A joint purchasing office for county road and bridge authorities needs an octocopter camera drone with a two-axis gimbal. Inspectors now close lanes and hire lifts to photograph parapets, bearings and masonry. Two-person crews will carry the aircraft by van and fly it in dry weather, often from a footway. They already own the cameras and chargers for 14.8 V packs.

The framework is awarded on purchase price and on ten years of spares. Crews must be able to change a damaged arm or leg themselves with hand tools. A single motor failure must not bring the aircraft down.

The maker is a sheet-metal and machining shop. It has no dust extraction for fibre laminates and would have to buy these in ready cut. There is money for five moulds or forming tools.

The camera weighs 1.0 kg with its lens. It is 133 mm wide over the strap lugs, 116 mm long and 89 mm high. The lens axis is 39.5 mm above the base, which has a 1/4-20 UNC tripod thread.

| Need | Target or limit |
|---|---|
| Yearly volume | 500 |
| Works cost, without camera | aim €3,500 |
| Payload, gimbal and camera together | 2 kg |
| Take-off mass | aim 6 kg |
| Hover time | 12 minutes |
| Hover power, at 14.8 V | 880 W |
| Width over turning propellers | at most 1.5 m |
| One motor stopped | still flies and lands |
| Camera roll | 30° each way |
| Camera tilt | 25° up to straight down |
| Camera speed, both axes | 60°/s |
| Drop of 100 mm, landing on one foot | nothing bent |
| Field repair of arm or leg | one person, hand tools |

The designer's answer:

**What it costs to hang a camera in the air**

My mass budget is 2.47 kg for frame, boards and the fixed part of the gimbal, 1.58 for motors and propellers, 1.32 for packs, 1.66 for the moving gimbal with camera and 0.40 for wiring. That is 7.4 kg, over the 6 kg aim.

Eight 15-inch propellers sweep 8 × π/4 × 0.381² = 0.912 m². Ideal hover power is 72.6^1.5 / √(2 × 1.225 × 0.912) = 414 W. At an assumed 47% overall efficiency that becomes about 880 W, or 59 A. With 14-inch propellers and shorter booms the machine would weigh 7.3 kg and need about 920 W, 5% over the limit. Two 7 Ah packs in parallel hold 207 Wh, so twelve minutes uses 85% of them.

If a motor stops, the opposite one can slow down and six carry the weight. Each then draws 7.4 × (8/6)^1.5 = 11.4 A, within the 12 A allowed for a lasting climb. But four of these six turn the same way, so the aircraft yaws. To hold its heading, the busiest motors must lift 1.41 times their hover share and draw 7.4 × 1.41^1.5 = 12.4 A, just over that limit, which is set for all eight together. Each controller alone therefore allows 13.5 A lasting.

In normal hover a motor needs about 0.24 N m (88 W at some 3,550 rpm). With one stopped the busiest need 0.24 × 1.41 = 0.34 N m. A stator 22 mm long would give 0.28 lasting, 18% too little. So all eight have 28 mm, which at the same 23 A in the winding gives 0.28 × 28/22 = 0.36 N m. That is enough up to about 7.8 kg. For steering the controllers allow 22 A for five seconds, which lifts (22/7.4)^(2/3) = 2.07 hover shares.

**Eight discs in one plane**

The alternative is four arms with motors above and below. Within 1.5 m it could swing 620 mm propellers and hover on about an eighth less power. But the lower discs would sweep to 130 mm from the centre, below the arms, where the camera looks out and the legs stand.

I lay the rotors flat at 510 mm radius. Neighbours are 2 × 510 × sin 22.5° = 390 mm apart, which leaves 9 mm between discs. The width is 1,401 mm.

**One tube size and one clamp**

Spares and price favour few kinds of piece. Every structural tube is 25 mm outside, and nearly every joint uses the same moulded clamp half between flat plates. One aircraft holds 108 halves, so 54,000 a year pay for the mould. Machined joints would need a different block at each corner.

Ready-cut carbon laminate would be some 40% lighter at equal thickness. The cost aim decides against it: 7075-T6 aluminium is cut in the maker's own shop, and so are the spares. This is one reason why the mass aim is missed.

The ordinary booms have a 0.7 mm wall. In a climb at twice the weight a rotor pulls 18 N, 403 mm outside the outer hub clamp: 7.3 N m on 316 mm³, or 23 MPa. Two screws at 0.5 N m press with about 1,660 N. At a friction of 0.2 the clamp holds 2 × 1,660 × 0.2 × 12.5 mm = 8 N m when new. Its glass-filled nylon creeps, so the grip left after heat and time has to be measured.

**Landing on one foot**

Three legs stand without rocking. They sit on the tail boom and the two front diagonals, which leaves about 50° clear on either side of the lens axis.

A foot touches 355 mm outside the outer hub clamp. With the boom as the only spring, a 100 mm drop on one foot gives about 620 N and 697 MPa in a 0.7 mm wall, and the alloy typically yields at 503. A 1.5 mm wall sees 832 N × 355 mm / 614 mm³ = 481 MPa, so the three leg booms get that wall. 832 N is also 11.5 g on the whole machine, so I use 12 g as the upper bound for vertical loads elsewhere.

The legs are weaker. They are light frames with rails 5 × 2 mm, and I estimate that these bend at 125 to 150 N on the foot. Thicker legs alone would pass the damage to the 2 mm hub plates. So each leg needs a spring, and its rails and the hub plates need the strength for the force that remains. The travel has to be worked out within the clearance under the gimbal and the load that the roll bearings stand; all this adds mass.

**Packs above, camera below**

Packs under the hub would push the gimbal down by more than their 41 mm and lengthen the legs, so they lie on top. Their tray stands on a 5 mm bridge, carried by four 50 mm standoffs. At 12 g the bar nearer the tail carries 52 N at 62 mm from each end: 3,220 N mm on 29 mm³, or 110 MPa. The clear dome between bridge and tray only covers the boards.

The gimbal hangs from the hub on four isolators of six silicone rings each. Its top tube meets the down tube in an elbow, where the two clamps that grip it are only 8 mm apart. The camera's weight would pry them open, so a 4 mm pin locks the tube further along.

**Turning the camera without jerks**

A servo directly on each axis has torque enough, but every small step of its gears would show in the picture. An 18-tooth pulley driving 88 teeth divides that error by 4.9. It also raises the servo's 0.75 N m to about 3.3 N m at stall after losses, with 1.1 lasting. A 2 kg payload 10 mm out of balance asks for 0.2 N m.

The tilt servo must turn through 120° × 4.89 = 587°, so I buy servos without end stops. A potentiometer on each axis closes the loop behind the belt. At 60°/s the servo turns at 293°/s. The drive is rated for 90°/s, which asks for 440.

The camera hangs 115 mm ahead of the middle between the roll bearings, which puts at most 16.3 N × 131 / 32.2 = 66 N on the front one. Its static rating is about 440 N, reached near 7 g. Roll ends at 36.5°, where the yokes' pads meet the bearing plates. The camera slides 9 mm forward and 2 mm back on its shelf for balance.

**Current and slack cable**

A ring-shaped board feeds eight speed controllers, each through its own fuse and a soldered pin header. Three wires from each controller run down through the hub and along the inside of the boom to a plug in its tip. The plug is 20.6 mm over its corners and passes both bores, 22 and 23.6 mm. Controllers and motors are all alike; two crossed wires reverse every second motor.

Servo cables hang in slack loops behind the hub, so that they don't bridge the isolators. Motors, propellers, servos, belts, bearings, packs and radios are bought.

**What 500 a year pays for**

Plates are laser-cut and anodised. Most clamp screws end in self-clinching nuts, so one key drives them. Tubes are sawn and chamfered. The two yokes have raised pads and are milled. Axles are turned from stainless steel. Clamp half, tip collar and large pulley are moulded, and the dome is drawn over a plug: four tools of the five allowed.

**Building and mending**

Each boom gets its motor on the bench. The eight arms are laid into open clamps on the bottom plate, the upper halves and top plate follow, and 32 screws close the hub. Then come isolators, legs, boards and gimbal, with the cradle last so that a straight driver reaches the gimbal's screws. Bridge, dome and tray go on as one lid with four screws, and the propellers last of all.

To change a boom, the crew first takes off the gimbal and its plate, which hide some of the hub screws. It then removes what the boom carries, unplugs the motor, cuts any ties, slackens the four hub screws and slides the tube off its wires.

**Verdict on the brief**

- Volume: the processes and four tools suit 500 a year.
- Cost: not costed; all pieces and labour must be priced against €3,500 before release. Own-cut aluminium, one tube size and the shared clamp serve it.
- Payload of 2 kg: to be tested, in flight and in a hard landing.
- Take-off mass: missed, 7.4 kg against 6, and sprung legs and stronger hub plates will add to it. Carbon would take only about 0.7 kg off some 1.7 kg of plates and tubes, so it can't reach the aim. Will the buyer accept the miss?
- Hover time and power: to be tested; calculated at 14 minutes to empty and about 880 W for 7.4 kg. That is already the whole limit, so what the legs and hub plates add must be won back in mass or efficiency.
- Width: met, 1,401 mm.
- One motor stopped: to be tested; by calculation, holding the heading takes 0.34 N m and 12.4 A from the busiest motors, against 0.36 and 13.5 lasting.
- Roll and tilt: travel met, 35° each way, and 30° up to 90° down. But at 25° up the front boom blocks the middle of the view.
- Camera speed: to be tested with the chosen servo.
- Drop: missed. Even a level drop of well under 100 mm can bend a leg and perhaps a hub rib. Nor is it shown that the leg booms hold: 481 MPa is only 4% under a typical yield. The roll bearings may also be dented, by 12 × 66 = 792 N against 440. The leg springs must lower these loads, and rails, hub plates, booms and bearings must bear what remains; a drop test must then settle the limits.
- Field repair: to be tested; hand tools are enough, but a boom can be changed only with the gimbal off.
- Camera: it fits its shelf and thread; its 133 mm go between strips 202 mm apart, and the screw enters 9.5 − 5 = 4.5 mm.
- Ten years of spares: open for motors, servos and radios, until their makers commit or a stock is planned.
- Van: no boom folds, and without propellers the aircraft is about 1.1 m across, over its motor leads. The buyer must give the load space.

Two faults stay open, and one limit on use. On the ground the gimbal clears by about 66 mm when level but touches at its roll stops, so it needs longer legs or a roll limit until take-off. The front boom's tip stands 18° above the level lens axis and enters wide or upward views. Booms turned by half a sector, with the legs placed anew, would leave only turning blades in the middle of the view; the buyer must say whether such pictures will do. The hub is open underneath, so rain grounds the aircraft.

The model that follows still has unsprung legs on the thin hub plates. I won't release it until these are changed and it has flown and landed with one motor stopped, because people may stand below.

design.py (build123d, millimetres) builds the pieces and their assembly, and ends with product, the parts list, where each made piece names the folder of its shop programs. Its other words: bodies: what moves as one, the first standing still; joins: how the copies of a body hold; joints: a tree, each at 0 in the pose drawn; couples: gears, screws, belts and cables; order: each copy with the way it comes from, and how far; show: about six seconds of the product at work; yearly: how many are made in a year; spec: the ratings, loads, sizes and flows of such a product; drives: what moves each axis; tools: tool points with their payload; balances: it walks, flies, swims or balances; harnesses: wires and cables with their ends, holds and runs, cut to length. Part 1 of 3:

FILE: design.py
"""Octocopter camera drone with a two-axis belt gimbal. The nose and the lens point to -x."""

import math
from collections import defaultdict

from build123d import *


ALLOY = "aluminium 7075-T6"  # plates, tubes and legs: about as stiff and as strong as carbon-epoxy laminate

# Building system: plates, tubes, split clamps, M3 screws and clinch nuts
PLATE, THIN_PLATE = 2, 1.5
TUBE_D, TUBE_WALL = 25, 0.7
TUBE_EDGE = 0.2  # both edges of each cut end are broken, for hands and wires
M3, M3_HOLE = 3, 3.2
NUT_HOLE, NUT_D, NUT_H, NUT_SHANK = 4.2, 6.3, 1.5, 1.4  # M3 self-clinching nut
NUT_KNURL, NUT_KNURL_H = 4.29, 0.6
EYE = 4.8  # radius of a plate round a screw: the edge distance that a clinch nut asks
CORNER = 2
CLAMP = 15.5  # from a tube's axis to the clamp's screws, and to its faces
CLAMP_GAP = 0.5  # between two halves, so that the screws squeeze the tube; at 0.5 N m on the screws a clamp holds 8 N m
CLAMP_BOSS, CLAMP_BOSS_TOP, CLAMP_RING, CLAMP_W = 7.5, 7, 15, 6.8
CLAMP_HOLE, CLAMP_HOLE_TOP = 3.6, 3.3  # cored with draft
CLAMP_WEB, CLAMP_WEB_H, CLAMP_LEAD = 4, 12, 0.6
COLLAR_SLIT, COLLAR_SLIT_MOUTH = 1.2, 1.4  # the clamps that slide onto the booms' tips are one piece, slit through one boss
CLAMP_STEP = 8  # clamps side by side
STANDOFF_D = 6
TUBE_PIN_D, TUBE_PIN_L = 4, 35  # ISO 8752 spring pins lock the two tubes that the camera's weight pries on

# Hub; heights count from the plane of the boom axes
HUB_Z = 305
BOOMS = 8
SECTOR = 360 / BOOMS
HUB_CLAMPS = (49, 107)
HUB_FLAT, HUB_FLAT_HALF, HUB_OPENING = 112, 19, 46
WINDOW_FROM, WINDOW_TO, WINDOW_W, RIB_EDGE = 54.5, 103, 21, 20
LOBE_RADII, LOBE = (58, 108), 8
TOP_OPENING = [(18, -18), (32, -18), (43.5, -9), (43.5, 9), (32, 18)]  # one arm of the cross
BOOM_FROM, BOOM_L = 45.5, 484

# Rotors; heights count from the motor's foot
MOTOR_R, MOUNT_CLAMPS = 510, 32
MOTOR_D, MOTOR_H, MOTOR_FOOT, MOTOR_BASE_H = 35, 51.5, 4, 8
MOTOR_HOLES = [(9.5, 0), (-9.5, 0), (0, 12.5), (0, -12.5)]  # the usual 19 x 25 M3 cross
MOTOR_RELIEF, MOTOR_CAP = 9, 7
STATOR_D, STATOR_FROM, STATOR_H, STATOR_BORE, STATOR_TEETH, MAGNETS = 28, 12, 28, 14, 12, 14
MOTOR_SHAFT, MOTOR_BEARING_D, MOTOR_BEARING_W, MOTOR_BEARINGS_AT = 5, 11, 5, (2, 39)  # 685 bearings
ADAPTER_D, ADAPTER_H, STUD_D, STUD_L, STUD_PLAIN = 20, 4, 6, 23, 6
SPIGOT_BORE, SPIGOT_D, SPIGOT_H = 8, 7.96, 1.5
ADAPTER_CIRCLE, ADAPTER_SCREW, ADAPTER_HOLE, ADAPTER_SINK, ADAPTER_SINK_H = 6.5, 2.5, 2.8, 4.8, 2.7
LEAD_IN = 0.4
PROP_D, PROP_PITCH, PROP_HUB, PROP_HUB_H = 381, 127, 18, 7  # 15 x 5 inch
BLADE = [(5, 12, 5), (20, 17, 4.4), (40, 27, 3.8), (70, 37, 3.4), (102, 39, 3), (134, 34, 2.4), (166, 25, 1.8), (182, 17, 1.4), (PROP_D / 2 - 0.1, 7, 1)]  # radius, chord, thickness
PROP_WASHER_H = 1.6
PROP_ANGLES = (100, 140, 30, 50, 0, 110, 60, 40)

# Legs, from the middle between their clamps
LEG_BOOMS, LEG_R, LEG_CLAMPS, LEG_LEAN = (0, 3, 5), 320, 39, 22
LEG_BOOM_WALL = 1.5
LEG_T, LEG_RAIL, LEG_STRUT, LEG_END, LEG_CORNER = PLATE, 5, 4.5, 7, 1
LEG_EDGE = 0.2  # the halves are too slender to tumble: their cut edges are broken on a brush
LEG_BRACE, LEG_WINDOW_END = 108, 26  # up the leg from the lower foot screw
FOOT_SCREWS = [(-z * math.tan(math.radians(LEG_LEAN)), z) for z in (-239, -257)]
FOOT_T, FOOT_W = 4, 13
LEG_OFFSET = CLAMP - FOOT_T / 2
LEG_BEND, LEG_BEND_R, LEG_BOW_FROM = 5.2, 800, -28
LEG_KNEE = LEG_BOW_FROM - (LEG_BEND_R + LEG_T / 2) * math.tan(math.radians(LEG_BEND / 2))
LEG_ANKLE = LEG_KNEE - LEG_OFFSET / math.tan(math.radians(LEG_BEND))
FOOT_HEEL = [(107, 23 - HUB_Z), (142, -HUB_Z), (164, 4 - HUB_Z)]  # underside: start, lowest point, tip
FOOT_INSTEP = [(118, 25 - HUB_Z), (142, 7 - HUB_Z), (163, 9 - HUB_Z)]

# Isolators
ISOLATOR_ANGLES = [SECTOR / 2 + 90 * k for k in range(4)]
ISOLATOR_R, ISOLATOR_HUB_X, ISOLATOR_CAMERA_X = sum(LOBE_RADII) / 2, (LOBE_RADII[1] - LOBE_RADII[0]) / 2, 18
ISOLATOR_T, ISOLATOR_GAP, ISOLATOR_W, STRIP_W = THIN_PLATE, 7, 18, 6.4
ORING_BORE, ORING_CORD, ORING_PAIRS = 9, 2.5, (-9.5, 0, 9.5)
ORING_SLOT = 10.6  # its ends pinch the rings against the strip
SHORT_STANDOFF = 12
CAMERA_PLATE_Z = -CLAMP - 2 * PLATE - 2 * ISOLATOR_T - ISOLATOR_GAP - SHORT_STANDOFF
STAR_ARM, STAR_WAIST = 12, 58

# Boards
NYLON_STANDOFF, NYLON_STUD, RUBBER_MOUNT = 15, 6, 8
BOARD_T, BOARD_W, BOARD_PITCH, BOARD_CORNER = 1.6, 53, 45, 4
RING_OUT, RING_IN, RING_T = 80, 40, 2
RING_POSTS = [(45, -22.5), (67.5, 10.5)]  # radius and angle, four of each
ESC_L, ESC_W, ESC_AT, ESC_HEADER_X = 44, 26, (68, -4.5), -4
HEADER_H, HEADER_PITCH, HEADER_ROWS, HEADER_PIN, HEADER_HOLE = 2.5, 2.54, 8, 0.64, 1  # 2 x 8 pin header
ESC_PHASE_X, ESC_PHASE_PITCH, ESC_PHASE_HOLE = 19.3, 7.8, 2.15
INLET_PITCH, INLET_HOLE = 14, 4.4  # for the packs' leads
WEDGE, RING_PORT_R = 18.5, 71.5  # the ring's ports stand between the speed controllers
RING_PORTS = {"Rear pack": 7, "Front pack": 3, "Control": 1, "Video": 4, "Red": 5, "Green": 2, "Servos": 0}  # J1 onward, and the boom before each
GPS_R, GPS_W = 220, 64
RECEIVER, RECEIVER_R, RECEIVER_ANGLES, MODEM_ANGLE = (16, 30, 9), 107, (-67.5, 112.5), 67.5  # on the middle of the rim
BUZZER_AT, BUZZER_D, BUZZER_H = (-13, -90), 20, 7
LIGHT_FROM, LIGHT_L, LIGHT_W, LIGHT_H, LIGHT_LEDS = 137, 280, 12, 3, 17
RED_LIGHTS, TAPE_L, TAPE_T, TAPE_GLUE = (5, 68), 28, 0.6, 0.03  # degrees round the boom from below; sticky tape binds the boom at their outer ends
TIE_W, TIE_T, ROOT_TIE_R, TIE_TAIL = 4.8, 1.2, 130, 44

# Currents, and the nets of each link from pin 1 on
PACK_VOLTS, MOTOR_AMPS = 14.8, {"hover": 7.4, "climb": 12}  # from the packs to one speed controller, which alone allows 13.5 lasting and 22 for five seconds
WINDING_AMPS, PHASE_AMPS = 23, 18.8  # in a lasting climb: in the two phases that conduct, and root mean square in each wire
HEADER_NETS = ["VBAT"] * 7 + ["SDA", "SCL"] + ["GND"] * 7
RING_LINK = ("V_CONTROL", "GND", "SDA", "SCL")
NAVIGATION_LINK = ("+5V", "GND", "TO_NAVI", "FROM_NAVI", "GND")
GPS_LINK = ("+5V", "TO_GPS", "FROM_GPS", "SCL", "SDA", "GND")
MODEM_LINK = ("+5V", "TO_MODEM", "FROM_MODEM", "GND")
SERVO_SUPPLY = ("V_SERVOS", "GND")
BUZZER_LINK = ("+5V", "BUZZER")

# Dome, tray and packs
TALL_STANDOFF, POSTS = 50, [(x, y) for x in (-22, 22) for y in (-82, 82)]
BRIDGE_T, BRIDGE_BAR, BRIDGE_CORNER, TRAY_STANDOFF = 5, 7, 3, 30  # a bridge under the dome carries the tray's standoffs on the four tall ones
DOME_H, DOME_SKIRT = 27, 19
DOME_SHEET, DOME_T, DOME_RIM_T = 1.5, 1.2, 1  # the sheet, and what forming leaves of it on top and at the rim
DOME_HOLE, DOME_WASHER_D, DOME_WASHER_T = 5.5, 9, 0.8  # room for the plastic to grow, under ISO 7093 washers
DOME_SLEEVE_D = 4.5  # sleeves in the brim, so that the screws clamp the bridge metal to metal
CROWN_HOLE = 8  # the tray's standoffs pass the crown without touching it
DOME_INSIDE = [(99, -DOME_SKIRT), (98, 0), (77, 0), (68, DOME_H - DOME_T), (0, DOME_H - DOME_T)]
DOME_BLENDS = (5, 3.5, 22)  # inside: rim, foot of the wall, shoulder
TRAY_L, TRAY_W, TRAY_T, TRAY_X, TRAY_RAIL, TRAY_RUNG, TRAY_RUNGS_AT = 140, 64, 3, 4, 6, 12, (-46, 23)
TRAY_HOLES = [(x, y) for x in TRAY_RUNGS_AT for y in (-20, 20)]  # the tray stands over the dome's crown, with room under it for the straps
CROWN_HOLES = [(TRAY_X + x, y) for x, y in TRAY_HOLES]
SUNK_HEAD = 6.72  # ISO 10642 M3, flush under the pad
PAD_T = 2
PACK = (180, 47, 41)
PACKS_AT = [(10, -PACK[1] / 2), (3, PACK[1] / 2)]  # the first has its leads aft, the second forward
STRAP_W, STRAP_T, STRAPS_AT = 20, 1.5, (-26, 43)

# Gimbal
TOP_TUBE_Z, TOP_TUBE_L, TOP_CLAMPS = CAMERA_PLATE_Z - CLAMP, 140, 32
TEE_END = 20  # from a through tube's axis to the end of the tube that meets it
ELBOW_PIN = 64  # from the down tube's axis to the pin through the top tube
DOWN_X, DOWN_L = 100, 117
ROLL_Z, ROLL_RANGE, ROLL_STOP = -170, 35, 36.5
ROLL_CLAMPS, ROLL_SERVO_CLAMPS, SENSOR_POSTS = (21, 21 + CLAMP_STEP), (49, 81), (58, 72)  # above the roll axis
SENSOR_STANDOFF, SENSOR_HOLE = 32, 3.8  # a sensor's plate floats on its screws until the axle has centred it
CROSS_DROP, YOKE_HALF = 20, 22
YOKE_T, YOKE_PAD_H, YOKE_EYE, YOKE_CORNER = 3, 5, 4.2, 3.5
SIDE_Y, SIDE_SLOPE, SIDE_REACH, SIDE_L = 135, 16, 120, 120
SIDE_CLAMPS = (-78, -44)  # from the tilt axis
TILT_SENSOR_POST = 13
TILT_POSE, TILT_UP, TILT_DOWN = 8, 30, 90
CRADLE_Y, CRADLE_DROP, CRADLE_L, SHELF_CLAMP_Y = 106, 60, 219, 25
SHELF_BACK, CAMERA_SCREW_X, CAMERA_PAD, CAMERA_PAD_T = 56, 29, (36, 38), 3
CAMERA_TRAVEL = (-9, 2)  # the camera slides so far about its balance
CAMERA_SCREW, CAMERA_SCREW_L, CAMERA_SLOT = 6.35, 9.5, 6.6  # 1/4-20 UNC tripod screw
CAMERA_BASE = -CRADLE_DROP + CLAMP + PLATE + CAMERA_PAD_T
CAMERA_SIDES, CAMERA_BACK, CAMERA_TOP = (-54, 70), 48, 28
LENS_D, LENS_FRONT, LENS_MOUNT, GLASS_D = 76, 62, 4, 56
GLASS_RIM = 58  # behind the retaining ring
BAYONET = [(4, 0), (4, 23.5), (2, 23.5), (2, 22), (0, 22)]
LENS_GRIPS, LENS_RIBS = ((-16, -36), (-39, -52)), 60

# Video transmitter, under an arm of the camera plate; x runs out along the arm
VIDEO_BOX, VIDEO_AT, VIDEO_ANGLE = (54, 42, 14), (65, 18), ISOLATOR_ANGLES[1]
VIDEO_SLOTS, VIDEO_FIN_PITCH, VIDEO_FIN_H = 9, 4, 3
VIDEO_TIES, VIDEO_PADS, VIDEO_PAD, VIDEO_PAD_T = (72, 86), (52, 80), (18, 8), 2  # the pads keep it off a screw's head
SMA_Y, SMA_REACH, SMA_D, SMA_NUT, SMA_ELBOW = -4, 25, 6.35, 8, 7  # SMA jack, 1/4-36 UNS, and the aerial's right-angle plug
AERIAL_L, AERIAL_D, AERIAL_SLEEVE, AERIAL_LEAN = 82, (5, 4), (6.5, 24), 38

# Gimbal drives; z counts outward from the tube that carries the plates
BEARING_BORE, BEARING_D, BEARING_W, BEARING_FLANGE, BEARING_FLANGE_W, BEARING_RACE = 6, 13, 5, 15, 1.1, 8.2  # F686
BEARING_BOSS, BEARING_SEAT = 10.5, 12.99  # N7
SHIM_D, SHIM_T = 8, 0.8  # picked on assembly for 0.2 of end play
AXLE_D, AXLE_HOLE, CENTRE_HOLE = 5.99, 6, 1.5
COLLAR_D, COLLAR_HOLE, END_PLAY = 7.98, 8, 0.3  # the roll axle's collar and the drive bar's boss centre the yokes, and bear on the inner rings
PIN_D, PIN_L, PIN_AT = 2, 14, 3  # ISO 8752 spring pin
HUB_FACE = CLAMP + 4
BEARING_FACE = CLAMP + PLATE + BEARING_FLANGE_W
YOKE_FACE = CLAMP + YOKE_PAD_H + YOKE_T
HUB_NECK, HUB_L = 5.5, 13.5
BAR_T, BAR_SCREW, BAR_BOSS = 6, 11.5, YOKE_FACE - BEARING_FACE - END_PLAY
BELT_PITCH, BELT_TEETH, BELT_W, BELT_BACK, BELT_LAND = 3, 100, 9, 0.8, 0.38  # HTD 3M
BELT_TOOTH = [(0.35, 1.1), (0.85, 0)]  # half a tooth: along the belt, depth
BIG_TEETH, SMALL_TEETH, BELT_CENTRES = 88, 18, 61.1
GROOVE_W, GROOVE_DEPTH = 1.9, 1.3
PULLEY_W, PULLEY_NECK, PULLEY_RIM, SPOKES, SPOKE_W, SPOKE_RIB, PULLEY_WEB = 10, 6.5, 37.5, 6, (10, 4.5), 2, 2.5  # a spoke narrows from the axis to the rim
PULLEY_CORE = 5.2  # the cored hole, before it is reamed
PULLEY_FLANGE, PULLEY_FLANGE_T = 21, 1
TILT_SERVO_Y, ROLL_SERVO_Y = 33, -32
TILT_SERVO = (-math.sqrt(BELT_CENTRES**2 - TILT_SERVO_Y**2), TILT_SERVO_Y)
ROLL_SERVO = (math.sqrt(BELT_CENTRES**2 - ROLL_SERVO_Y**2), ROLL_SERVO_Y)
SERVO_L, SERVO_W, SERVO_UP, SERVO_DOWN, SERVO_MID = 40.4, 20, 10, 26.7, -10.1  # standard servo
SERVO_EARS, SERVO_EAR_T, SERVO_COLLAR, SPLINE_D, SPLINE_TOP = 54.5, 2.5, 11.6, 5.9, 15.4
SERVO_HOLES = [(SERVO_MID + x, y) for x in (-24.75, 24.75) for y in (-5, 5)]
SERVO_TRAVEL = 1  # in the slots that tension the belt
ROLL_SERVO_ROOT = (35.5, 90.5)  # above the roll axis: the plate carries the servo's frame past both ends of its window
HORN_FLOOR = 2
POT_W, POT_H, POT_BUSH, POT_BUSH_L, POT_SHAFT, POT_REACH, POT_SOCKET = 13, 9, 6, 5, 3, 9, 4.5
POT_KNURL, POT_KNURL_L, POT_HOLE = 3.04, 3, 6.2
ROLL_AXLE_FROM = -YOKE_FACE - BAR_T
ROLL_COLLAR = (BEARING_FACE - ROLL_AXLE_FROM, HUB_FACE + PULLEY_NECK - ROLL_AXLE_FROM)  # from the rear bearing to the pulley
ROLL_PULLEY_END = HUB_FACE + 2 * PULLEY_NECK + PULLEY_W
ROLL_AXLE_L = CLAMP + 2 * PLATE + SENSOR_STANDOFF - POT_BUSH_L - 0.5 - ROLL_AXLE_FROM
ROLL_AXLE_PINS = (BAR_T / 2, ROLL_PULLEY_END - PIN_AT - ROLL_AXLE_FROM)
TILT_AXLE_FROM = -HUB_FACE - HUB_L
TILT_AXLE_L = HUB_FACE + PULLEY_NECK + PULLEY_W - TILT_AXLE_FROM
TILT_AXLE_PINS = (HUB_L - PIN_AT, HUB_FACE + PIN_AT - TILT_AXLE_FROM)
STUB_AXLE_L = -CLAMP + SHORT_STANDOFF + PLATE - POT_BUSH_L - 0.5 - TILT_AXLE_FROM
STUB_AXLE_PINS = TILT_AXLE_PINS[:1]

ON_FLOOR = (Align.CENTER, Align.CENTER, Align.MIN)
HANGING = (Align.CENTER, Align.CENTER, Align.MAX)


def turned(point, angle):
    c, s = math.cos(math.radians(angle)), math.sin(math.radians(angle))
    return (point[0] * c - point[1] * s, point[0] * s + point[1] * c)


def around(points, count, start=0):
    return [turned(p, start + 360 / count * k) for k in range(count) for p in points]


def clamp_holes(*stations):
    """The screws of clamps that stand along x."""
    return [(x, y) for x in stations for y in (-CLAMP, CLAMP)]


def servo_link(axis):
    return ("GND", "+5V_SERVO", axis.upper())


def receiver_link(number):
    return ("+5V", "GND", f"PPM{number}")


def pitch_radius(teeth):
    return teeth * BELT_PITCH / math.tau


# Hole patterns
HUB_HOLES = around(clamp_holes(*HUB_CLAMPS), BOOMS)
LOBE_HOLES = around([(r, 0) for r in LOBE_RADII], BOOMS, SECTOR / 2)
ISOLATOR_NUTS = around([(r, 0) for r in LOBE_RADII], 4, SECTOR / 2)
STAR_HOLES = around([(ISOLATOR_R + x, 0) for x in (-ISOLATOR_CAMERA_X, ISOLATOR_CAMERA_X)], 4, SECTOR / 2)
STAR_NUTS = clamp_holes(-TOP_CLAMPS / 2, TOP_CLAMPS / 2)
BOARD_HOLES = around([(BOARD_PITCH / 2, BOARD_PITCH / 2)], 4)
STACK_HOLES = [turned(p, SECTOR) for p in BOARD_HOLES]
RING_HOLES = around([turned((r, 0), a) for r, a in RING_POSTS], 4)
HEADER_PINS = [((i - 0.5) * HEADER_PITCH, (j - (HEADER_ROWS - 1) / 2) * HEADER_PITCH) for i in range(2) for j in range(HEADER_ROWS)]
INLET_HOLES = around([(RING_PORT_R, s * INLET_PITCH / 2) for s in (-1, 1)], 2, WEDGE + SECTOR * RING_PORTS["Rear pack"])
MOUNT_HOLES = clamp_holes(-MOUNT_CLAMPS / 2, MOUNT_CLAMPS / 2)
LEG_HOLES = clamp_holes(-LEG_CLAMPS / 2, LEG_CLAMPS / 2)
TEE_CLAMPS = (CLAMP + CLAMP_STEP, CLAMP + 2 * CLAMP_STEP)
TEE_HOLES = clamp_holes(-CLAMP, CLAMP, *TEE_CLAMPS)
YOKE_HOLES = [(x - CROSS_DROP, y) for y, x in clamp_holes(-YOKE_HALF, YOKE_HALF)]
YOKE_PIN = (-CROSS_DROP, 0)
BAR_HOLES = [(0, -BAR_SCREW), (0, BAR_SCREW)]
FRONT_YOKE = (YOKE_HOLES, {M3_HOLE: YOKE_HOLES + BAR_HOLES})  # pads and holes
REAR_YOKE = (YOKE_HOLES + [YOKE_PIN], {M3: YOKE_HOLES, TUBE_PIN_D: [YOKE_PIN]})
ROLL_SENSOR_HOLES = [(x, 0) for x in SENSOR_POSTS]
TILT_SENSOR_HOLES = [(0, -TILT_SENSOR_POST), (0, TILT_SENSOR_POST)]
CRADLE_HOLES = [(0, y + drop) for drop, y in clamp_holes(0, -CRADLE_DROP)]
SHELF_HOLES = [(x, y) for y, x in clamp_holes(-SHELF_CLAMP_Y, SHELF_CLAMP_Y)]


# ---------------------------------------------------------------- plates


def corners(sketch):
    """The vertices of a sketch at which two edges meet at an angle."""
    ends = defaultdict(list)
    spot = lambda p: (round(p.X, 3) + 0.0, round(p.Y, 3) + 0.0)
    for edge in sketch.edges():
        for t in (0, 1):
            ends[spot(edge @ t)].append(edge % t)
    return [v for v in sketch.vertices() if len(ways := ends[spot(v)]) == 2 and abs(ways[0].dot(ways[1])) < 0.995]


def bar(a, b, width, mode=Mode.ADD):
    """A round-ended bar from a to b, in the open sketch."""
    SlotCenterPoint(((a[0] + b[0]) / 2, (a[1] + b[1]) / 2), b, width, mode=mode)


def holes(points, d):
    """Through holes along z, in the open part."""
    with Locations(*points):
        Hole(d / 2)


def hub_lattice(nose):
    """Rim, paired ribs and windows that both hub plates share; nose is the inner radius of a wedge window."""
    half = math.radians(SECTOR / 2)
    apex = RIB_EDGE / math.sin(half)
    spread = (WINDOW_TO - apex) * math.tan(half)
    with BuildSketch() as wedge:
        Polygon((apex, 0), (WINDOW_TO, -spread), (WINDOW_TO, spread), align=None)
        fillet(wedge.vertices().sort_by(Axis.X)[0], nose)
    with BuildSketch() as lattice:
        Polygon(*around([(HUB_FLAT, -HUB_FLAT_HALF), (HUB_FLAT, HUB_FLAT_HALF)], BOOMS), align=None)
        fillet(lattice.vertices(), EYE)
        with PolarLocations((WINDOW_FROM + WINDOW_TO) / 2, BOOMS):
            RectangleRounded(WINDOW_TO - WINDOW_FROM, WINDOW_W, CORNER, mode=Mode.SUBTRACT)
        with PolarLocations(0, BOOMS, SECTOR / 2):
            add(wedge.sketch, mode=Mode.SUBTRACT)
    return lattice.sketch


def make_bottom_plate():
    lattice = hub_lattice(7)
    with BuildPart() as plate:
        with BuildSketch() as outline:
            add(lattice)
            with PolarLocations(LOBE_RADII[1], BOOMS, SECTOR / 2):
                Circle(LOBE)
            blends = [v for v in corners(outline) if min(math.dist((v.X, v.Y), p) for p in LOBE_HOLES[1::2]) < LOBE + 1]
            fillet(blends, LOBE)
            RegularPolygon(HUB_OPENING, 2 * BOOMS, major_radius=False, rotation=SECTOR / 4, mode=Mode.SUBTRACT)
            fillet(corners(outline), CORNER)
        extrude(amount=PLATE)
        holes(HUB_HOLES, M3_HOLE)
        holes(LOBE_HOLES, NUT_HOLE)
    return plate.part


def make_top_plate():
    lattice = hub_lattice(3)
    with BuildPart() as plate:
        with BuildSketch() as outline:
            add(lattice)
            with Locations(*POSTS, *RING_HOLES[1::2]):
                Circle(EYE)
            with BuildSketch(mode=Mode.SUBTRACT) as opening:
                Polygon(*around(TOP_OPENING, 4, SECTOR), align=None)
                fillet(opening.vertices(), EYE)
            fillet(corners(outline), CORNER)
        extrude(amount=PLATE)
        holes(HUB_HOLES, NUT_HOLE)
        holes(POSTS + RING_HOLES + STACK_HOLES, M3_HOLE)
    return plate.part


def make_motor_plate():
    with BuildPart() as plate:
        with BuildSketch() as outline:
            Circle(MOTOR_D / 2)
            for hole in MOUNT_HOLES:
                bar((0, 0), hole, 2 * EYE)
            fillet(corners(outline), EYE)
        extrude(amount=PLATE)
        holes(MOUNT_HOLES, NUT_HOLE)
        holes(MOTOR_HOLES, M3_HOLE)
        holes([(0, 0)], MOTOR_RELIEF)
    return plate.part


def make_gps_bracket():
    with BuildPart() as plate:
        with BuildSketch() as outline:
            RectangleRounded(MOUNT_CLAMPS + 2 * EYE, 2 * (CLAMP + EYE), CORNER)
            for hole in BOARD_HOLES:
                bar((0, 0), hole, 2 * EYE)
            RectangleRounded(MOUNT_CLAMPS - 2 * EYE, 2 * (CLAMP - EYE), EYE, mode=Mode.SUBTRACT)
            fillet(corners(outline), CORNER)
        extrude(amount=PLATE)
        holes(MOUNT_HOLES, NUT_HOLE)
        holes(BOARD_HOLES, M3_HOLE)
    return plate.part


def leg_outline(unfolded=0):
    """A leg half from the side: a square head, two rails that run together, a brace between them, and a diagonal from the head to the brace.
    The flat blank is longer by `unfolded`."""
    up, out = Vector(turned((0, 1), LEG_LEAN)), Vector(turned((1, 0), LEG_LEAN))
    last = Vector(FOOT_SCREWS[1]) - up * unfolded
    heads = {side: Vector(side * LEG_CLAMPS / 2, -CLAMP) for side in (-1, 1)}
    ends = {side: last + out * side * (LEG_END - LEG_RAIL / 2) for side in heads}

    def rail(side, height, edge=0):
        """A point of the inner (-1) or outer rail, so far up the leg: on its middle, its outside (edge 1) or its inside (-1)."""
        run = heads[side] - ends[side]
        return ends[side] + run * (height / run.dot(up)) + out * side * edge * LEG_RAIL / 2

    def root(side, edge):
        """Where an edge of a rail meets the head."""
        low, run = rail(side, 0, edge), heads[side] - ends[side]
        return low + run * ((-CLAMP - low.Y) / run.Y)

    with BuildSketch() as outline:
        Polygon(root(-1, 1), rail(-1, 0, 1), rail(1, 0, 1), root(1, 1), align=None)
        with Locations(last):
            Circle(LEG_END)
        Polygon(root(-1, -1), rail(-1, LEG_WINDOW_END, -1), rail(1, LEG_WINDOW_END, -1), root(1, -1), align=None, mode=Mode.SUBTRACT)
        for start in (heads[-1], rail(-1, LEG_BRACE)):
            bar(tuple(start), tuple(rail(1, LEG_BRACE)), LEG_STRUT)
        Rectangle(LEG_CLAMPS + LEG_RAIL, 2 * CLAMP + LEG_RAIL)
        Rectangle(LEG_CLAMPS - LEG_RAIL, 2 * CLAMP - LEG_RAIL, mode=Mode.SUBTRACT)
        with Locations(*LEG_HOLES):
            Circle(EYE)
        fillet(corners(outline), LEG_CORNER)
    return outline.sketch


def leg_half(hole, side):
    """A leg half, bowed toward z * side."""
    outline, inward, middle = leg_outline(), side * LEG_OFFSET, LEG_T / 2
    with BuildPart() as leg:
        with BuildSketch(Plane.YZ.rotated((0, 0, LEG_LEAN))):
            with BuildLine():
                FilletPolyline((2 * CLAMP, middle), (LEG_KNEE, middle), (LEG_ANKLE, middle + inward), (-HUB_Z, middle + inward), radius=LEG_BEND_R + middle)
                offset(amount=middle)
            make_face()
        extrude(amount=HUB_Z, both=True)
        extrude(outline, amount=2 * CLAMP, both=True, mode=Mode.INTERSECT)
        holes(LEG_HOLES + FOOT_SCREWS, hole)
        broad = leg.faces().filter_by(lambda face: abs(face.normal_at().Z) > 0.5).edges()
        cut = leg.faces().filter_by(lambda face: abs(face.normal_at().Z) < 0.5).edges()
        chamfer([edge for edge in broad if edge in cut and not edge.is_closed], LEG_EDGE)
    return leg.part


def make_leg_half():
    return leg_half(M3_HOLE, 1)


def make_leg_nut_half():
    return leg_half(NUT_HOLE, -1)


def make_foot():
    top = Vector(FOOT_SCREWS[0])
    across, up = Vector(turned((FOOT_W / 2, 0), LEG_LEAN)), Vector(turned((0, FOOT_W / 2), LEG_LEAN))
    with BuildPart() as foot:
        with BuildSketch() as outline:
            with BuildLine():
                ThreePointArc(top + across, top + up, top - across)
                Line(top - across, FOOT_HEEL[0])
                TangentArc(FOOT_HEEL[1], FOOT_HEEL[0], tangent=(-1, 0))
                TangentArc(FOOT_HEEL[1], FOOT_HEEL[2], tangent=(1, 0))
                Line(FOOT_HEEL[2], FOOT_INSTEP[2])
                ThreePointArc(*FOOT_INSTEP)
                Line(FOOT_INSTEP[0], top + across)
            make_face()
            fillet(outline.vertices().sort_by(Axis.X)[-2:], CORNER)
        extrude(amount=FOOT_T, dir=(0, 0, 1))
        holes(FOOT_SCREWS, M3_HOLE)
    return foot.part


def isolator_plate(screw):
    shoulder = ORING_PAIRS[-1] + 2 * ORING_CORD
    with BuildPart() as plate:
        with BuildSketch() as outline:
            end = [(shoulder, -ISOLATOR_W / 2), (screw + 3.5, -3), (screw + 3.5, 3), (shoulder, ISOLATOR_W / 2)]
            Polygon(*around(end, 2), align=None)
            fillet(outline.vertices(), 3)
            with Locations(*[(x, 0) for x in ORING_PAIRS]):
                RectangleRounded(2 * ORING_CORD + 0.2, ORING_SLOT, 1.2, mode=Mode.SUBTRACT)
        extrude(amount=ISOLATOR_T)
        holes([(-screw, 0), (screw, 0)], M3_HOLE)
    return plate.part


def isolator_strip(screw):
    with BuildPart() as strip:
        with BuildSketch():
            SlotCenterToCenter(2 * screw, STRIP_W)
        extrude(amount=ISOLATOR_T)
        holes([(-screw, 0), (screw, 0)], M3_HOLE)
    return strip.part


def make_upper_isolator_plate():
    return isolator_plate(ISOLATOR_HUB_X)


def make_lower_isolator_plate():
    return isolator_plate(ISOLATOR_CAMERA_X)


def make_upper_isolator_strip():
    return isolator_strip(ISOLATOR_HUB_X)


def make_lower_isolator_strip():
    return isolator_strip(ISOLATOR_CAMERA_X)


def make_camera_plate():
    with BuildPart() as plate:
        with BuildSketch() as outline:
            for angle in ISOLATOR_ANGLES[:2]:
                SlotCenterToCenter(2 * (ISOLATOR_R + ISOLATOR_CAMERA_X), STAR_ARM, rotation=angle)
            fillet(corners(outline), STAR_WAIST)
            Circle(TUBE_D / 2, mode=Mode.SUBTRACT)
        extrude(amount=PLATE)
        holes(STAR_HOLES, M3_HOLE)
        holes(STAR_NUTS, NUT_HOLE)
    return plate.part


def tray_ladder():
    """Three rails, two ends, and the two rungs that take the screws."""
    edges = [TRAY_RAIL - TRAY_L / 2, *[x + s * TRAY_RUNG / 2 for x in TRAY_RUNGS_AT for s in (-1, 1)], TRAY_L / 2 - TRAY_RAIL]
    pitch = (TRAY_W - TRAY_RAIL) / 2
    with BuildSketch() as ladder:
        RectangleRounded(TRAY_L, TRAY_W, EYE)
        for start, stop in zip(edges[::2], edges[1::2]):
            with Locations(((start + stop) / 2, 0)), GridLocations(0, pitch, 1, 2):
                RectangleRounded(stop - start, pitch - TRAY_RAIL, CORNER, mode=Mode.SUBTRACT)
    return ladder.sketch


def make_battery_tray():
    ladder = tray_ladder()
    with BuildPart() as tray:
        extrude(ladder, amount=TRAY_T)
        with Locations(Plane.XY.offset(TRAY_T)), Locations(*TRAY_HOLES):
            CounterSinkHole(M3_HOLE / 2, SUNK_HEAD / 2, counter_sink_angle=90)
    return tray.part


def make_tray_bridge():
    """A frame on the four tall standoffs, and two rails across it for the tray's."""
    with BuildPart() as bridge:
        with BuildSketch() as outline:
            for ends in (POSTS[:2], POSTS[2:], POSTS[::2], POSTS[1::2], CROWN_HOLES[::2], CROWN_HOLES[1::2]):
                bar(*ends, BRIDGE_BAR)
            with Locations(*POSTS, *CROWN_HOLES):
                Circle(EYE)
            fillet(corners(outline), BRIDGE_CORNER)
        extrude(amount=BRIDGE_T)
        holes(POSTS + CROWN_HOLES, M3_HOLE)
    return bridge.part


def tee_plate(hole, pinned=False):
    with BuildPart() as plate:
        with BuildSketch() as outline:
            for y in (-CLAMP, CLAMP):
                bar((-CLAMP, y), (TEE_CLAMPS[1], y), 2 * EYE)
            with Locations((TEE_CLAMPS[0], 0)):
                Rectangle(2 * CLAMP_STEP - EYE, 2 * CLAMP)
            if pinned:
                Polygon((TEE_CLAMPS[0], -CLAMP), (ELBOW_PIN, -CORNER), (ELBOW_PIN, CORNER), (TEE_CLAMPS[0], CLAMP), align=None)
                with Locations((ELBOW_PIN, 0)):
                    Circle(EYE + 1)
            fillet(corners(outline), CORNER)
        extrude(amount=PLATE)
        holes(TEE_HOLES, hole)
        if pinned:
            holes([(ELBOW_PIN, 0)], TUBE_PIN_D)
    return plate.part


def make_elbow_plate():
    return tee_plate(M3_HOLE, pinned=True)


def make_elbow_nut_plate():
    return tee_plate(NUT_HOLE, pinned=True)


def make_tee_plate():
    return tee_plate(M3_HOLE)


def make_tee_nut_plate():
    return tee_plate(NUT_HOLE)


def roll_plate(hole):
    """Its two arms are so wide that the yokes' pads meet them at the roll stops."""
    pad, screw = Vector(CLAMP - CROSS_DROP, YOKE_HALF), Vector(ROLL_CLAMPS[0], CLAMP)
    arm = 2 * (pad.length * math.sin(math.radians(pad.get_angle(screw) - ROLL_STOP)) - YOKE_EYE)
    with BuildPart() as plate:
        with BuildSketch() as outline:
            Circle(BEARING_BOSS)
            for x, y in clamp_holes(ROLL_CLAMPS[0]):
                bar((0, 0), (x, y), arm)
                bar((x, y), (ROLL_CLAMPS[1], y), 2 * EYE)
            fillet(corners(outline), CORNER)
        extrude(amount=PLATE)
        holes(clamp_holes(*ROLL_CLAMPS), hole)
        holes([(0, 0)], BEARING_SEAT)
    return plate.part


def make_front_roll_plate():
    return roll_plate(M3_HOLE)


def make_rear_roll_plate():
    return roll_plate(NUT_HOLE)


def servo_cutout():
    """Window and slotted ear holes for a standard servo, about its output."""
    with BuildSketch() as cutout:
        with Locations((SERVO_MID, 0)):
            RectangleRounded(SERVO_L + SERVO_TRAVEL + 0.4, SERVO_W + 0.6, 1.2)
        with Locations(*SERVO_HOLES):
            SlotCenterToCenter(SERVO_TRAVEL, M3_HOLE)
    return cutout.sketch


def make_roll_servo_plate():
    cutout, (low, top), (foot, head) = servo_cutout(), ROLL_SERVO_CLAMPS, ROLL_SERVO_ROOT
    edge, far, middle, half = CLAMP + EYE, ROLL_SERVO[1] - SERVO_W / 2 - EYE, ROLL_SERVO[0] - SERVO_MID, SERVO_EARS / 2 + CORNER
    with BuildPart() as plate:
        with BuildSketch() as outline:
            Polygon((low - EYE, edge), (foot, 0), (foot, -edge), (middle - half, -edge - EYE), (middle - half, far), (middle + half, far), (middle + half, -edge - EYE), (head, -edge), (top + EYE, edge), align=None)
            fillet(outline.vertices(), 3)
            with Locations(Pos(*ROLL_SERVO) * Rot(0, 0, 180)):
                add(cutout, mode=Mode.SUBTRACT)
        extrude(amount=PLATE)
        holes(clamp_holes(*ROLL_SERVO_CLAMPS), NUT_HOLE)
        holes(ROLL_SENSOR_HOLES, M3_HOLE)
    return plate.part


def tilt_cheek():
    """What both plates on a side tube share: a frame over two clamps, and a nose round the bearing."""
    back, front = SIDE_CLAMPS
    edge = CLAMP + EYE
    with BuildSketch() as cheek:
        Polygon((back - EYE, -edge), (front + EYE, -edge), (BEARING_BOSS, -CLAMP - 1), (BEARING_BOSS, CLAMP + 1), (front + EYE, edge), (back - EYE, edge), align=None)
        fillet(cheek.vertices().sort_by(Axis.X)[-2:], BEARING_BOSS)
        with Locations(((back + front) / 2, 0)):
            RectangleRounded(front - back - 2 * EYE, 2 * (CLAMP - EYE), EYE, mode=Mode.SUBTRACT)
        with Locations((front / 2, 0)):
            Circle(CLAMP / 2, mode=Mode.SUBTRACT)
    return cheek.sketch


def make_tilt_plate():
    cheek = tilt_cheek()
    with BuildPart() as plate:
        with BuildSketch() as outline:
            add(cheek)
            fillet(corners(outline), EYE)
        extrude(amount=PLATE)
        holes(clamp_holes(*SIDE_CLAMPS), NUT_HOLE)
        holes(TILT_SENSOR_HOLES, M3_HOLE)
        holes([(0, 0)], BEARING_SEAT)
    return plate.part


def make_tilt_servo_plate():
    cheek, cutout = tilt_cheek(), servo_cutout()
    with BuildPart() as plate:
        with BuildSketch() as outline:
            with Locations((TILT_SERVO[0] + SERVO_MID, TILT_SERVO[1] - 2)):
                Rectangle(SERVO_EARS + 2 * CORNER, SERVO_W + 12)
            fillet(outline.vertices().sort_by(Axis.Y)[-2:], 7)
            add(cheek)
            fillet(corners(outline), 3)
            with Locations(TILT_SERVO):
                add(cutout, mode=Mode.SUBTRACT)
        extrude(amount=PLATE)
        holes(clamp_holes(*SIDE_CLAMPS), M3_HOLE)
        holes([(0, 0)], BEARING_SEAT)
    return plate.part


def make_roll_sensor_arm():
    with BuildPart() as arm:
        with BuildSketch():
            bar((0, 0), ROLL_SENSOR_HOLES[1], POT_W)
        extrude(amount=PLATE)
        holes(ROLL_SENSOR_HOLES, SENSOR_HOLE)
        holes([(0, 0)], POT_HOLE)
    return arm.part


def make_tilt_sensor_plate():
    with BuildPart() as plate:
        with BuildSketch():
            RectangleRounded(POT_W, 2 * (TILT_SENSOR_POST + EYE), EYE)
        extrude(amount=PLATE)
        holes(TILT_SENSOR_HOLES, SENSOR_HOLE)
        holes([(0, 0)], POT_HOLE)
    return plate.part


def cradle_strip(hole):
    with BuildPart() as strip:
        with BuildSketch():
            bar((0, CLAMP), (0, -CRADLE_DROP - CLAMP), 2 * EYE)
        extrude(amount=PLATE)
        holes(CRADLE_HOLES, hole)
    return strip.part


def make_cradle_strip():
    return cradle_strip(M3_HOLE)


def make_cradle_nut_strip():
    return cradle_strip(NUT_HOLE)


def make_camera_shelf():
    front, side = -CLAMP - EYE, SHELF_CLAMP_Y + EYE
    with BuildPart() as shelf:
        with BuildSketch() as outline:
            Polygon((front, -side), (CAMERA_SCREW_X, -side), (SHELF_BACK, -20), (SHELF_BACK, 20), (CAMERA_SCREW_X, side), (front, side), align=None)
            fillet(outline.vertices(), EYE)
            RectangleRounded(2 * (CLAMP - EYE), 2 * (SHELF_CLAMP_Y - 2 * EYE), EYE, mode=Mode.SUBTRACT)
            bar(*[(CAMERA_SCREW_X + x, 0) for x in CAMERA_TRAVEL], CAMERA_SLOT, Mode.SUBTRACT)
        extrude(amount=PLATE)
        holes(SHELF_HOLES, NUT_HOLE)
    return shelf.part


def make_camera_pad():
    with BuildPart() as pad:
        with BuildSketch():
            with Locations((sum(CAMERA_TRAVEL) / 2, 0)):
                RectangleRounded(*CAMERA_PAD, EYE)
            bar(*[(x, 0) for x in CAMERA_TRAVEL], CAMERA_SLOT + 1, Mode.SUBTRACT)
        extrude(amount=CAMERA_PAD_T)
    return pad.part


def make_transmitter_pad():
    with BuildPart() as pad:
        with BuildSketch():
            RectangleRounded(*VIDEO_PAD, 1)
        extrude(amount=VIDEO_PAD_T)
    return pad.part


def make_battery_pad():
    """It covers the tray and the heads of its screws."""
    ladder = tray_ladder()
    with BuildPart() as pad:
        extrude(ladder, amount=PAD_T)
    return pad.part


# ---------------------------------------------------------------- tubes


def tube(length, pin=None, wall=TUBE_WALL):
    with BuildPart() as piece:
        with BuildSketch(Plane.YZ):
            Circle(TUBE_D / 2)
            Circle(TUBE_D / 2 - wall, mode=Mode.SUBTRACT)
        extrude(amount=length)
        chamfer(piece.edges().filter_by(GeomType.CIRCLE), TUBE_EDGE)
        if pin:
            with Locations((pin, 0, 0)):
                Cylinder(TUBE_PIN_D / 2, TUBE_PIN_L, mode=Mode.SUBTRACT)
    return piece.part


def make_boom():
    return tube(BOOM_L)


def make_leg_boom():
    return tube(BOOM_L, wall=LEG_BOOM_WALL)


def make_top_tube():
    return tube(TOP_TUBE_L, ELBOW_PIN - TEE_END)


def make_down_tube():
    return tube(DOWN_L)


def make_cross_tube():
    return tube(2 * (SIDE_Y - TEE_END), SIDE_Y - TEE_END)


def make_side_tube():
    return tube(SIDE_L)


def make_cradle_tube():
    return tube(CRADLE_L)


# ---------------------------------------------------------------- moulded and formed pieces


def clamp_bore(length):
    """The room for the tube, with a lead-in at both faces of the clamp."""
    half = [(length / 2, 0), (length / 2, TUBE_D / 2 + CLAMP_LEAD), (CLAMP_W / 2, TUBE_D / 2 + CLAMP_LEAD), (CLAMP_W / 2 - CLAMP_LEAD, TUBE_D / 2)]
    with BuildPart() as room:
        with BuildSketch():
            Polygon(*half, *[(-x, r) for x, r in half[::-1]], align=None)
        revolve(axis=Axis.X)
    return room.part


def half_ring():
    """Half a clamp's ring with its two bosses, before the split and the holes."""
    bore, room = TUBE_D / 2, clamp_bore(TUBE_D)
    with BuildPart() as clamp:
        with BuildSketch() as section:
            Polygon((-CLAMP_W / 2, bore - 0.5), (CLAMP_W / 2, bore - 0.5), (CLAMP_W / 2 - 0.5, CLAMP_RING), (0.5 - CLAMP_W / 2, CLAMP_RING), align=None)
            fillet(section.vertices().sort_by(Axis.Y)[-2:], 1.5)
        revolve(axis=Axis.X, revolution_arc=180)
        with BuildSketch(Plane.XZ) as web:
            Trapezoid(CLAMP_WEB, CLAMP_WEB_H, 88, align=(Align.CENTER, Align.MIN))
            fillet(web.vertices().sort_by(Axis.Y)[-2:], 1)
        extrude(amount=CLAMP, both=True)
        with Locations(*clamp_holes(0)):
            Cone(CLAMP_BOSS / 2, CLAMP_BOSS_TOP / 2, CLAMP, align=ON_FLOOR)
        add(room, mode=Mode.SUBTRACT)
    return clamp.part


def make_clamp_half():
    half = half_ring()
    with BuildPart() as clamp:
        add(half)
        Box(TUBE_D, 4 * CLAMP, CLAMP_GAP, mode=Mode.SUBTRACT)
        with Locations(*clamp_holes(0)):
            Cone(CLAMP_HOLE / 2, CLAMP_HOLE_TOP / 2, CLAMP, align=ON_FLOOR, mode=Mode.SUBTRACT)
    return clamp.part


def make_tip_collar():
    """The screw through the slit boss draws it shut; the other only fixes it to the motor plate."""
    half = half_ring()
    with BuildPart() as collar:
        add(half)
        with Locations(*clamp_holes(0)):
            Cone(CLAMP_HOLE_TOP / 2, CLAMP_HOLE / 2, CLAMP, align=ON_FLOOR, mode=Mode.SUBTRACT)
        mirror(about=Plane.XY)
        with BuildSketch(Plane.XZ):
            Polygon(*around([(CLAMP_BOSS / 2 + 1, COLLAR_SLIT_MOUTH / 2), (0, COLLAR_SLIT / 2), (-CLAMP_BOSS / 2 - 1, COLLAR_SLIT_MOUTH / 2)], 2), align=None)
        extrude(amount=2 * CLAMP, mode=Mode.SUBTRACT)
    return collar.part


def toothed_disc(teeth):
    """The section of an HTD 3M pulley, with a groove on +x."""
    tip = pitch_radius(teeth) - BELT_LAND
    with BuildSketch() as disc:
        Circle(tip)
        with PolarLocations(tip, teeth):
            SlotOverall(2 * GROOVE_DEPTH, GROOVE_W, mode=Mode.SUBTRACT)
    return disc.sketch

def pulley_moulding(drilled=False):
    """The large pulley; its mould parts in the middle of the teeth."""
    mid, teeth = PULLEY_NECK + PULLEY_W / 2, toothed_disc(BIG_TEETH)
    half, web, hub, core, draft = PULLEY_W / 2, PULLEY_WEB / 2, PIN_L / 2, PULLEY_CORE / 2, math.tan(math.radians(1))
    with BuildPart() as pulley:
        with BuildSketch(Plane.XZ):  # hub, web and the inside of the rim
            rim = [(hub, web), (PULLEY_RIM, web), (PULLEY_RIM + half * draft, half), (PULLEY_RIM + 2, half)]
            Polygon((core, mid), (core + mid * draft, 0), (hub - mid * draft, 0), *[(r, mid - z) for r, z in rim], *[(r, mid + z) for r, z in rim[::-1]], (hub - half * draft, mid + half), (core + half * draft, mid + half), align=None)
        revolve(axis=Axis.Z)
        with BuildSketch(Plane.XY.offset(mid)) as windows:
            Circle(PULLEY_RIM - 2)
            root, tip = SPOKE_W
            with PolarLocations(0, SPOKES, 30):
                Polygon((0, -root / 2), (PULLEY_RIM, -tip / 2), (PULLEY_RIM, tip / 2), (0, root / 2), align=None, mode=Mode.SUBTRACT)
            fillet(corners(windows), 1.5)
        extrude(amount=half, both=True, mode=Mode.SUBTRACT)
        for k in range(SPOKES // 2):  # a rib along each pair of spokes
            with BuildSketch(Plane((0, 0, mid), x_dir=(0, 0, 1), z_dir=(*turned((1, 0), 30 + 360 / SPOKES * k), 0))):
                Polygon(*around([(half - 1, -SPOKE_RIB / 2 + 0.15), (half - 1, SPOKE_RIB / 2 - 0.15), (0, SPOKE_RIB / 2)], 2), align=None)
            extrude(amount=PULLEY_RIM + 1, both=True)
        if drilled:
            holes([(0, 0)], AXLE_HOLE)
            pin_holes(PIN_AT)
        with BuildSketch(Plane.XY.offset(PULLEY_NECK)):
            add(teeth)
            Circle(PULLEY_RIM + 1.5, mode=Mode.SUBTRACT)
        extrude(amount=PULLEY_W)
    return pulley.part


def pin_holes(*heights):
    """Cross holes along x for spring pins, in the open part."""
    with Locations(*[(0, 0, z) for z in heights]):
        Cylinder(PIN_D / 2, PIN_L + 1, rotation=(0, 90, 0), mode=Mode.SUBTRACT)


def make_large_pulley():
    return pulley_moulding(drilled=True)


def dome_section(grow, trim=0):
    """Half the room under the dome, grown outward by grow; trim lengthens the skirt."""
    (skirt, low), (rim, seat), (wall, _), (shoulder, top), _ = DOME_INSIDE
    skirt, low = skirt + (skirt - rim) * trim / DOME_SKIRT, low - trim
    mitre, thin = math.tan(math.atan2(top - seat, wall - shoulder) / 2), min(grow, DOME_RIM_T)
    points = [(skirt + thin, low), (rim + thin, seat + thin), (wall + mitre * thin, seat + thin), (shoulder + mitre * grow, top + grow), (0, top + grow)]
    with BuildSketch(Plane.XZ) as section:
        Polygon((0, low), *points, align=None)
        for point, radius, more in zip(points[1:], DOME_BLENDS, (thin, -thin, grow)):
            fillet(section.vertices().sort_by_distance(point)[0], radius + more)
    return section.sketch


def make_dome():
    outside, inside = dome_section(DOME_T), dome_section(0)
    with BuildPart() as dome:
        revolve(outside, Axis.Z)
        revolve(inside, Axis.Z, mode=Mode.SUBTRACT)
        holes(POSTS, DOME_HOLE)
        holes(CROWN_HOLES, CROWN_HOLE)
    return dome.part


# ---------------------------------------------------------------- turned and milled pieces


def make_propeller_adapter():
    with BuildPart() as adapter:
        Cylinder(ADAPTER_D / 2, ADAPTER_H, align=ON_FLOOR)
        Cylinder(STUD_D / 2, ADAPTER_H + STUD_L, align=ON_FLOOR)  # M6
        Cylinder(SPIGOT_D / 2, SPIGOT_H, align=HANGING)
        rims = adapter.edges().filter_by(GeomType.CIRCLE).sort_by(Axis.Z)
        chamfer(rims[-1], 2 * LEAD_IN)
        chamfer(adapter.edges().filter_by(GeomType.CIRCLE).sort_by(Axis.Z)[0], LEAD_IN)
        with Locations((0, 0, ADAPTER_H)), PolarLocations(ADAPTER_CIRCLE, 3):
            CounterBoreHole(ADAPTER_HOLE / 2, ADAPTER_SINK / 2, ADAPTER_SINK_H)
    return adapter.part


def axle(length, pins, socket, collar=None):
    with BuildPart() as shaft:
        Cylinder(AXLE_D / 2, length, align=ON_FLOOR)
        chamfer(shaft.edges().filter_by(GeomType.CIRCLE), LEAD_IN)
        if collar:
            with Locations((0, 0, collar[0])):
                Cylinder(COLLAR_D / 2, collar[1] - collar[0], align=ON_FLOOR)
            Cone(CENTRE_HOLE * math.tan(math.radians(30)), 0, CENTRE_HOLE, align=ON_FLOOR, mode=Mode.SUBTRACT)
        pin_holes(*pins)
        if socket:  # takes the potentiometer's knurled shaft
            with Locations((0, 0, length)):
                Hole(POT_SHAFT / 2, POT_SOCKET)
    return shaft.part


def make_roll_axle():
    return axle(ROLL_AXLE_L, ROLL_AXLE_PINS, True, ROLL_COLLAR)


def make_tilt_axle():
    return axle(TILT_AXLE_L, TILT_AXLE_PINS, False)


def make_stub_axle():
    return axle(STUB_AXLE_L, STUB_AXLE_PINS, True)


def make_cradle_hub():
    with BuildPart() as hub:
        Cylinder(TUBE_D / 2, HUB_L - HUB_NECK, align=ON_FLOOR)
        Cylinder(PIN_L / 2, HUB_L, align=ON_FLOOR)
        with Locations((0, 0, HUB_L)):
            CounterSinkHole(AXLE_HOLE / 2, AXLE_HOLE / 2 + LEAD_IN / 2, counter_sink_angle=90)
        pin_holes(HUB_L - PIN_AT)
    return hub.part


def make_drive_bar():
    with BuildPart() as drive:
        with BuildSketch() as outline:
            Circle(PIN_L / 2)
            bar(*BAR_HOLES, 7)
            fillet(corners(outline), EYE)
        extrude(amount=BAR_T)
        Cylinder(COLLAR_D / 2, BAR_T + BAR_BOSS, align=ON_FLOOR)
        holes([(0, 0)], AXLE_HOLE)
        holes(BAR_HOLES, M3)
        pin_holes(BAR_T / 2)
    return drive.part


def yoke_outline(pads):
    with BuildSketch() as outline:
        Circle(BEARING_BOSS)
        for y in (-YOKE_HALF, YOKE_HALF):
            shoulder = (CLAMP - CROSS_DROP, y)
            bar(shoulder, (-CLAMP - CROSS_DROP, y), 2 * YOKE_EYE)
            bar((YOKE_EYE, 0), shoulder, 2 * YOKE_EYE)
        with Locations((CLAMP - CROSS_DROP, 0)):
            Rectangle(2 * YOKE_EYE, 2 * YOKE_HALF)
        if YOKE_PIN in pads:
            bar((0, 0), YOKE_PIN, 3 * YOKE_EYE)
        fillet(corners(outline), YOKE_CORNER)
    return outline.sketch


def yoke(pads, drilled):
    """A web, with pads that stand on the cross tube's clamps; drilled lists its holes by their size."""
    outline = yoke_outline(pads)
    with BuildPart() as piece:
        extrude(outline, amount=YOKE_T)
        with Locations(*pads):
            Cylinder(YOKE_EYE, YOKE_T + YOKE_PAD_H, align=ON_FLOOR)
        holes([(0, 0)], COLLAR_HOLE)
        chamfer(piece.edges(Select.LAST).filter_by(GeomType.CIRCLE), LEAD_IN)
        for size, points in drilled.items():
            holes(points, size)
    return piece.part


def make_front_yoke():
    return yoke(*FRONT_YOKE)


def make_rear_yoke():
    return yoke(*REAR_YOKE)


# ---------------------------------------------------------------- bought: fasteners


def key_socket(top, across, depth):
    """A hexagon socket, in the open part."""
    with BuildSketch(Plane.XY.offset(top), mode=Mode.PRIVATE) as hexagon:
        RegularPolygon(across / 2, 6, major_radius=False)
    extrude(hexagon.sketch, amount=-depth, mode=Mode.SUBTRACT)


def make_cap_screw(length, d=M3, head=5.5, key=2.5):  # ISO 4762
    with BuildPart() as screw:
        Cylinder(d / 2, length, align=HANGING)
        Cylinder(head / 2, d, align=ON_FLOOR)
        key_socket(d, key, d / 2)
    return screw.part


def make_button_screw(length):  # ISO 7380 M3
    with BuildPart() as screw:
        with BuildSketch(Plane.XZ):
            with BuildLine():
                Polyline((1.3, 1.65), (0, 1.65), (0, -length), (M3 / 2, -length), (M3 / 2, 0), (2.85, 0), (2.85, 0.3))
                ThreePointArc((2.85, 0.3), (2.2, 1.1), (1.3, 1.65))
            make_face()
        revolve(axis=Axis.Z)
        key_socket(1.65, 2, 1)
    return screw.part


def make_countersunk_screw(length):  # ISO 10642 M3
    with BuildPart() as screw:
        Cylinder(M3 / 2, length, align=HANGING)
        Cone(M3 / 2, SUNK_HEAD / 2, (SUNK_HEAD - M3) / 2, align=HANGING)
        key_socket(0, 2, 1.1)
    return screw.part


def make_camera_screw():  # 1/4-20 UNC
    with BuildPart() as screw:
        Cylinder(CAMERA_SCREW / 2, CAMERA_SCREW_L, align=HANGING)
        Cylinder(7, 4, align=ON_FLOOR)
        key_socket(4, 4, 2.5)
    return screw.part


def make_sleeve(bore, outside, height):
    """Washers, shims, round standoffs and plain bearing rings."""
    with BuildPart() as sleeve:
        Cylinder(outside / 2, height, align=ON_FLOOR)
        Hole(bore / 2)
    return sleeve.part


def make_clinch_nut():
    with BuildPart() as nut:
        Cylinder(NUT_D / 2, NUT_H, align=ON_FLOOR)
        Cylinder(NUT_KNURL / 2, NUT_KNURL_H, align=HANGING)
        Cylinder(NUT_HOLE / 2, NUT_SHANK, align=HANGING)
        Hole(M3 / 2)
    return nut.part


def make_nut(d, across, height, insert=0):
    with BuildPart() as nut:
        with BuildSketch():
            RegularPolygon(across / 2, 6, major_radius=False, rotation=30)
        extrude(amount=height)
        if insert:
            with Locations((0, 0, height)):
                Cone(0.47 * across, 0.4 * across, insert, align=ON_FLOOR)
        Hole(d / 2)
    return nut.part


def make_nylon_standoff():
    with BuildPart() as standoff:
        with BuildSketch():
            RegularPolygon(5.5 / 2, 6, major_radius=False)
        extrude(amount=NYLON_STANDOFF)
        Cylinder(M3 / 2, NYLON_STANDOFF + NYLON_STUD, align=ON_FLOOR)
        Cylinder(M3 / 2, NYLON_STUD + 1, align=ON_FLOOR, mode=Mode.SUBTRACT)
    return standoff.part


def make_rubber_mount():
    with BuildPart() as mount:
        Cylinder(RUBBER_MOUNT / 2, RUBBER_MOUNT, align=ON_FLOOR)
        Cylinder(M3 / 2, RUBBER_MOUNT + NYLON_STUD, align=ON_FLOOR)
        Cylinder(M3 / 2, 5, align=ON_FLOOR, mode=Mode.SUBTRACT)
    return mount.part


def make_spring_pin(d, length):  # ISO 8752
    with BuildPart() as pin:
        Cylinder(d / 2, length)
        Hole(0.3 * d)
    return pin.part


def make_oring():
    with BuildPart() as ring:
        Torus((ORING_BORE + ORING_CORD) / 2, ORING_CORD / 2)
    return ring.part


def make_boom_tie(tail=0):
    with BuildPart() as tie:
        with BuildSketch(Plane.YZ):
            Circle(TUBE_D / 2 + TIE_T)
            with Locations((0, TUBE_D / 2 + 2)):
                Rectangle(6, 5)
                if tail:
                    Rectangle(TIE_T, tail, align=(Align.CENTER, Align.MIN))
            Circle(TUBE_D / 2, mode=Mode.SUBTRACT)
        extrude(amount=TIE_W / 2, both=True)
    return tie.part


def make_transmitter_tie():
    """Round the transmitter and an arm of the camera plate, whose underside is at z = 0."""
    arm, near, far = STAR_ARM / 2, VIDEO_AT[1] - VIDEO_BOX[1] / 2, VIDEO_AT[1] + VIDEO_BOX[1] / 2
    top, low = -VIDEO_PAD_T, -VIDEO_PAD_T - VIDEO_BOX[2]
    inside = [(-arm, PLATE), (-arm, 0), (near, low), (far, low), (far, top), (arm, PLATE)]
    with BuildPart() as tie:
        with BuildSketch(Plane.YZ):
            Polygon(*inside, align=None)
            offset(amount=TIE_T)
            with Locations((VIDEO_AT[1], PLATE + 1)):
                Rectangle(6, 5)
            Polygon(*inside, align=None, mode=Mode.SUBTRACT)
        extrude(amount=TIE_W / 2, both=True)
    return tie.part


def make_radio_tie():
    """Round a receiver or the modem, and the rim of the top plate under it."""
    half, height, rim = RECEIVER[0] / 2, RECEIVER[2], RECEIVER_R - WINDOW_TO
    inside = [(rim, -PLATE), (half, 0), (half, height), (-half, height), (-half, 0), (-rim, -PLATE)]
    with BuildPart() as tie:
        with BuildSketch(Plane.XZ):
            Polygon(*inside, align=None)
            offset(amount=TIE_T)
            with Locations((0, height + 2)):
                Rectangle(6, 5)
            Polygon(*inside, align=None, mode=Mode.SUBTRACT)
        extrude(amount=TIE_W / 2, both=True)
    return tie.part


def make_flanged_outer_ring():
    with BuildPart() as ring:
        Cylinder(BEARING_D / 2, BEARING_W, align=ON_FLOOR)
        with Locations((0, 0, BEARING_W)):
            Cylinder(BEARING_FLANGE / 2, BEARING_FLANGE_W, align=HANGING)
        Hole(BEARING_RACE / 2 + 0.1)
    return ring.part


# ---------------------------------------------------------------- bought: drives


def make_motor_base():
    r, top = MOTOR_D / 2, MOTOR_BEARINGS_AT[1] + MOTOR_BEARING_W
    with BuildPart() as base:
        with BuildSketch(Plane.XZ):
            Polygon((0, 0), (r - 2.5, 0), (r, 5), (r, MOTOR_BASE_H), (r - 1.2, MOTOR_BASE_H), (r - 2, MOTOR_FOOT), (0, MOTOR_FOOT), align=None)
        revolve(axis=Axis.Z)
        with PolarLocations(r - 2, 4, 45):
            Cylinder(5.5, MOTOR_BASE_H - 2, align=ON_FLOOR, mode=Mode.SUBTRACT)  # air inlets
        Cylinder(STATOR_BORE / 2, top, align=ON_FLOOR)  # bearing tube
        holes([(0, 0)], MOTOR_RELIEF)
        with Locations(*[(0, 0, z) for z in MOTOR_BEARINGS_AT]):
            Cylinder(MOTOR_BEARING_D / 2, MOTOR_BEARING_W, align=ON_FLOOR, mode=Mode.SUBTRACT)
        holes(MOTOR_HOLES, M3)
    return base.part
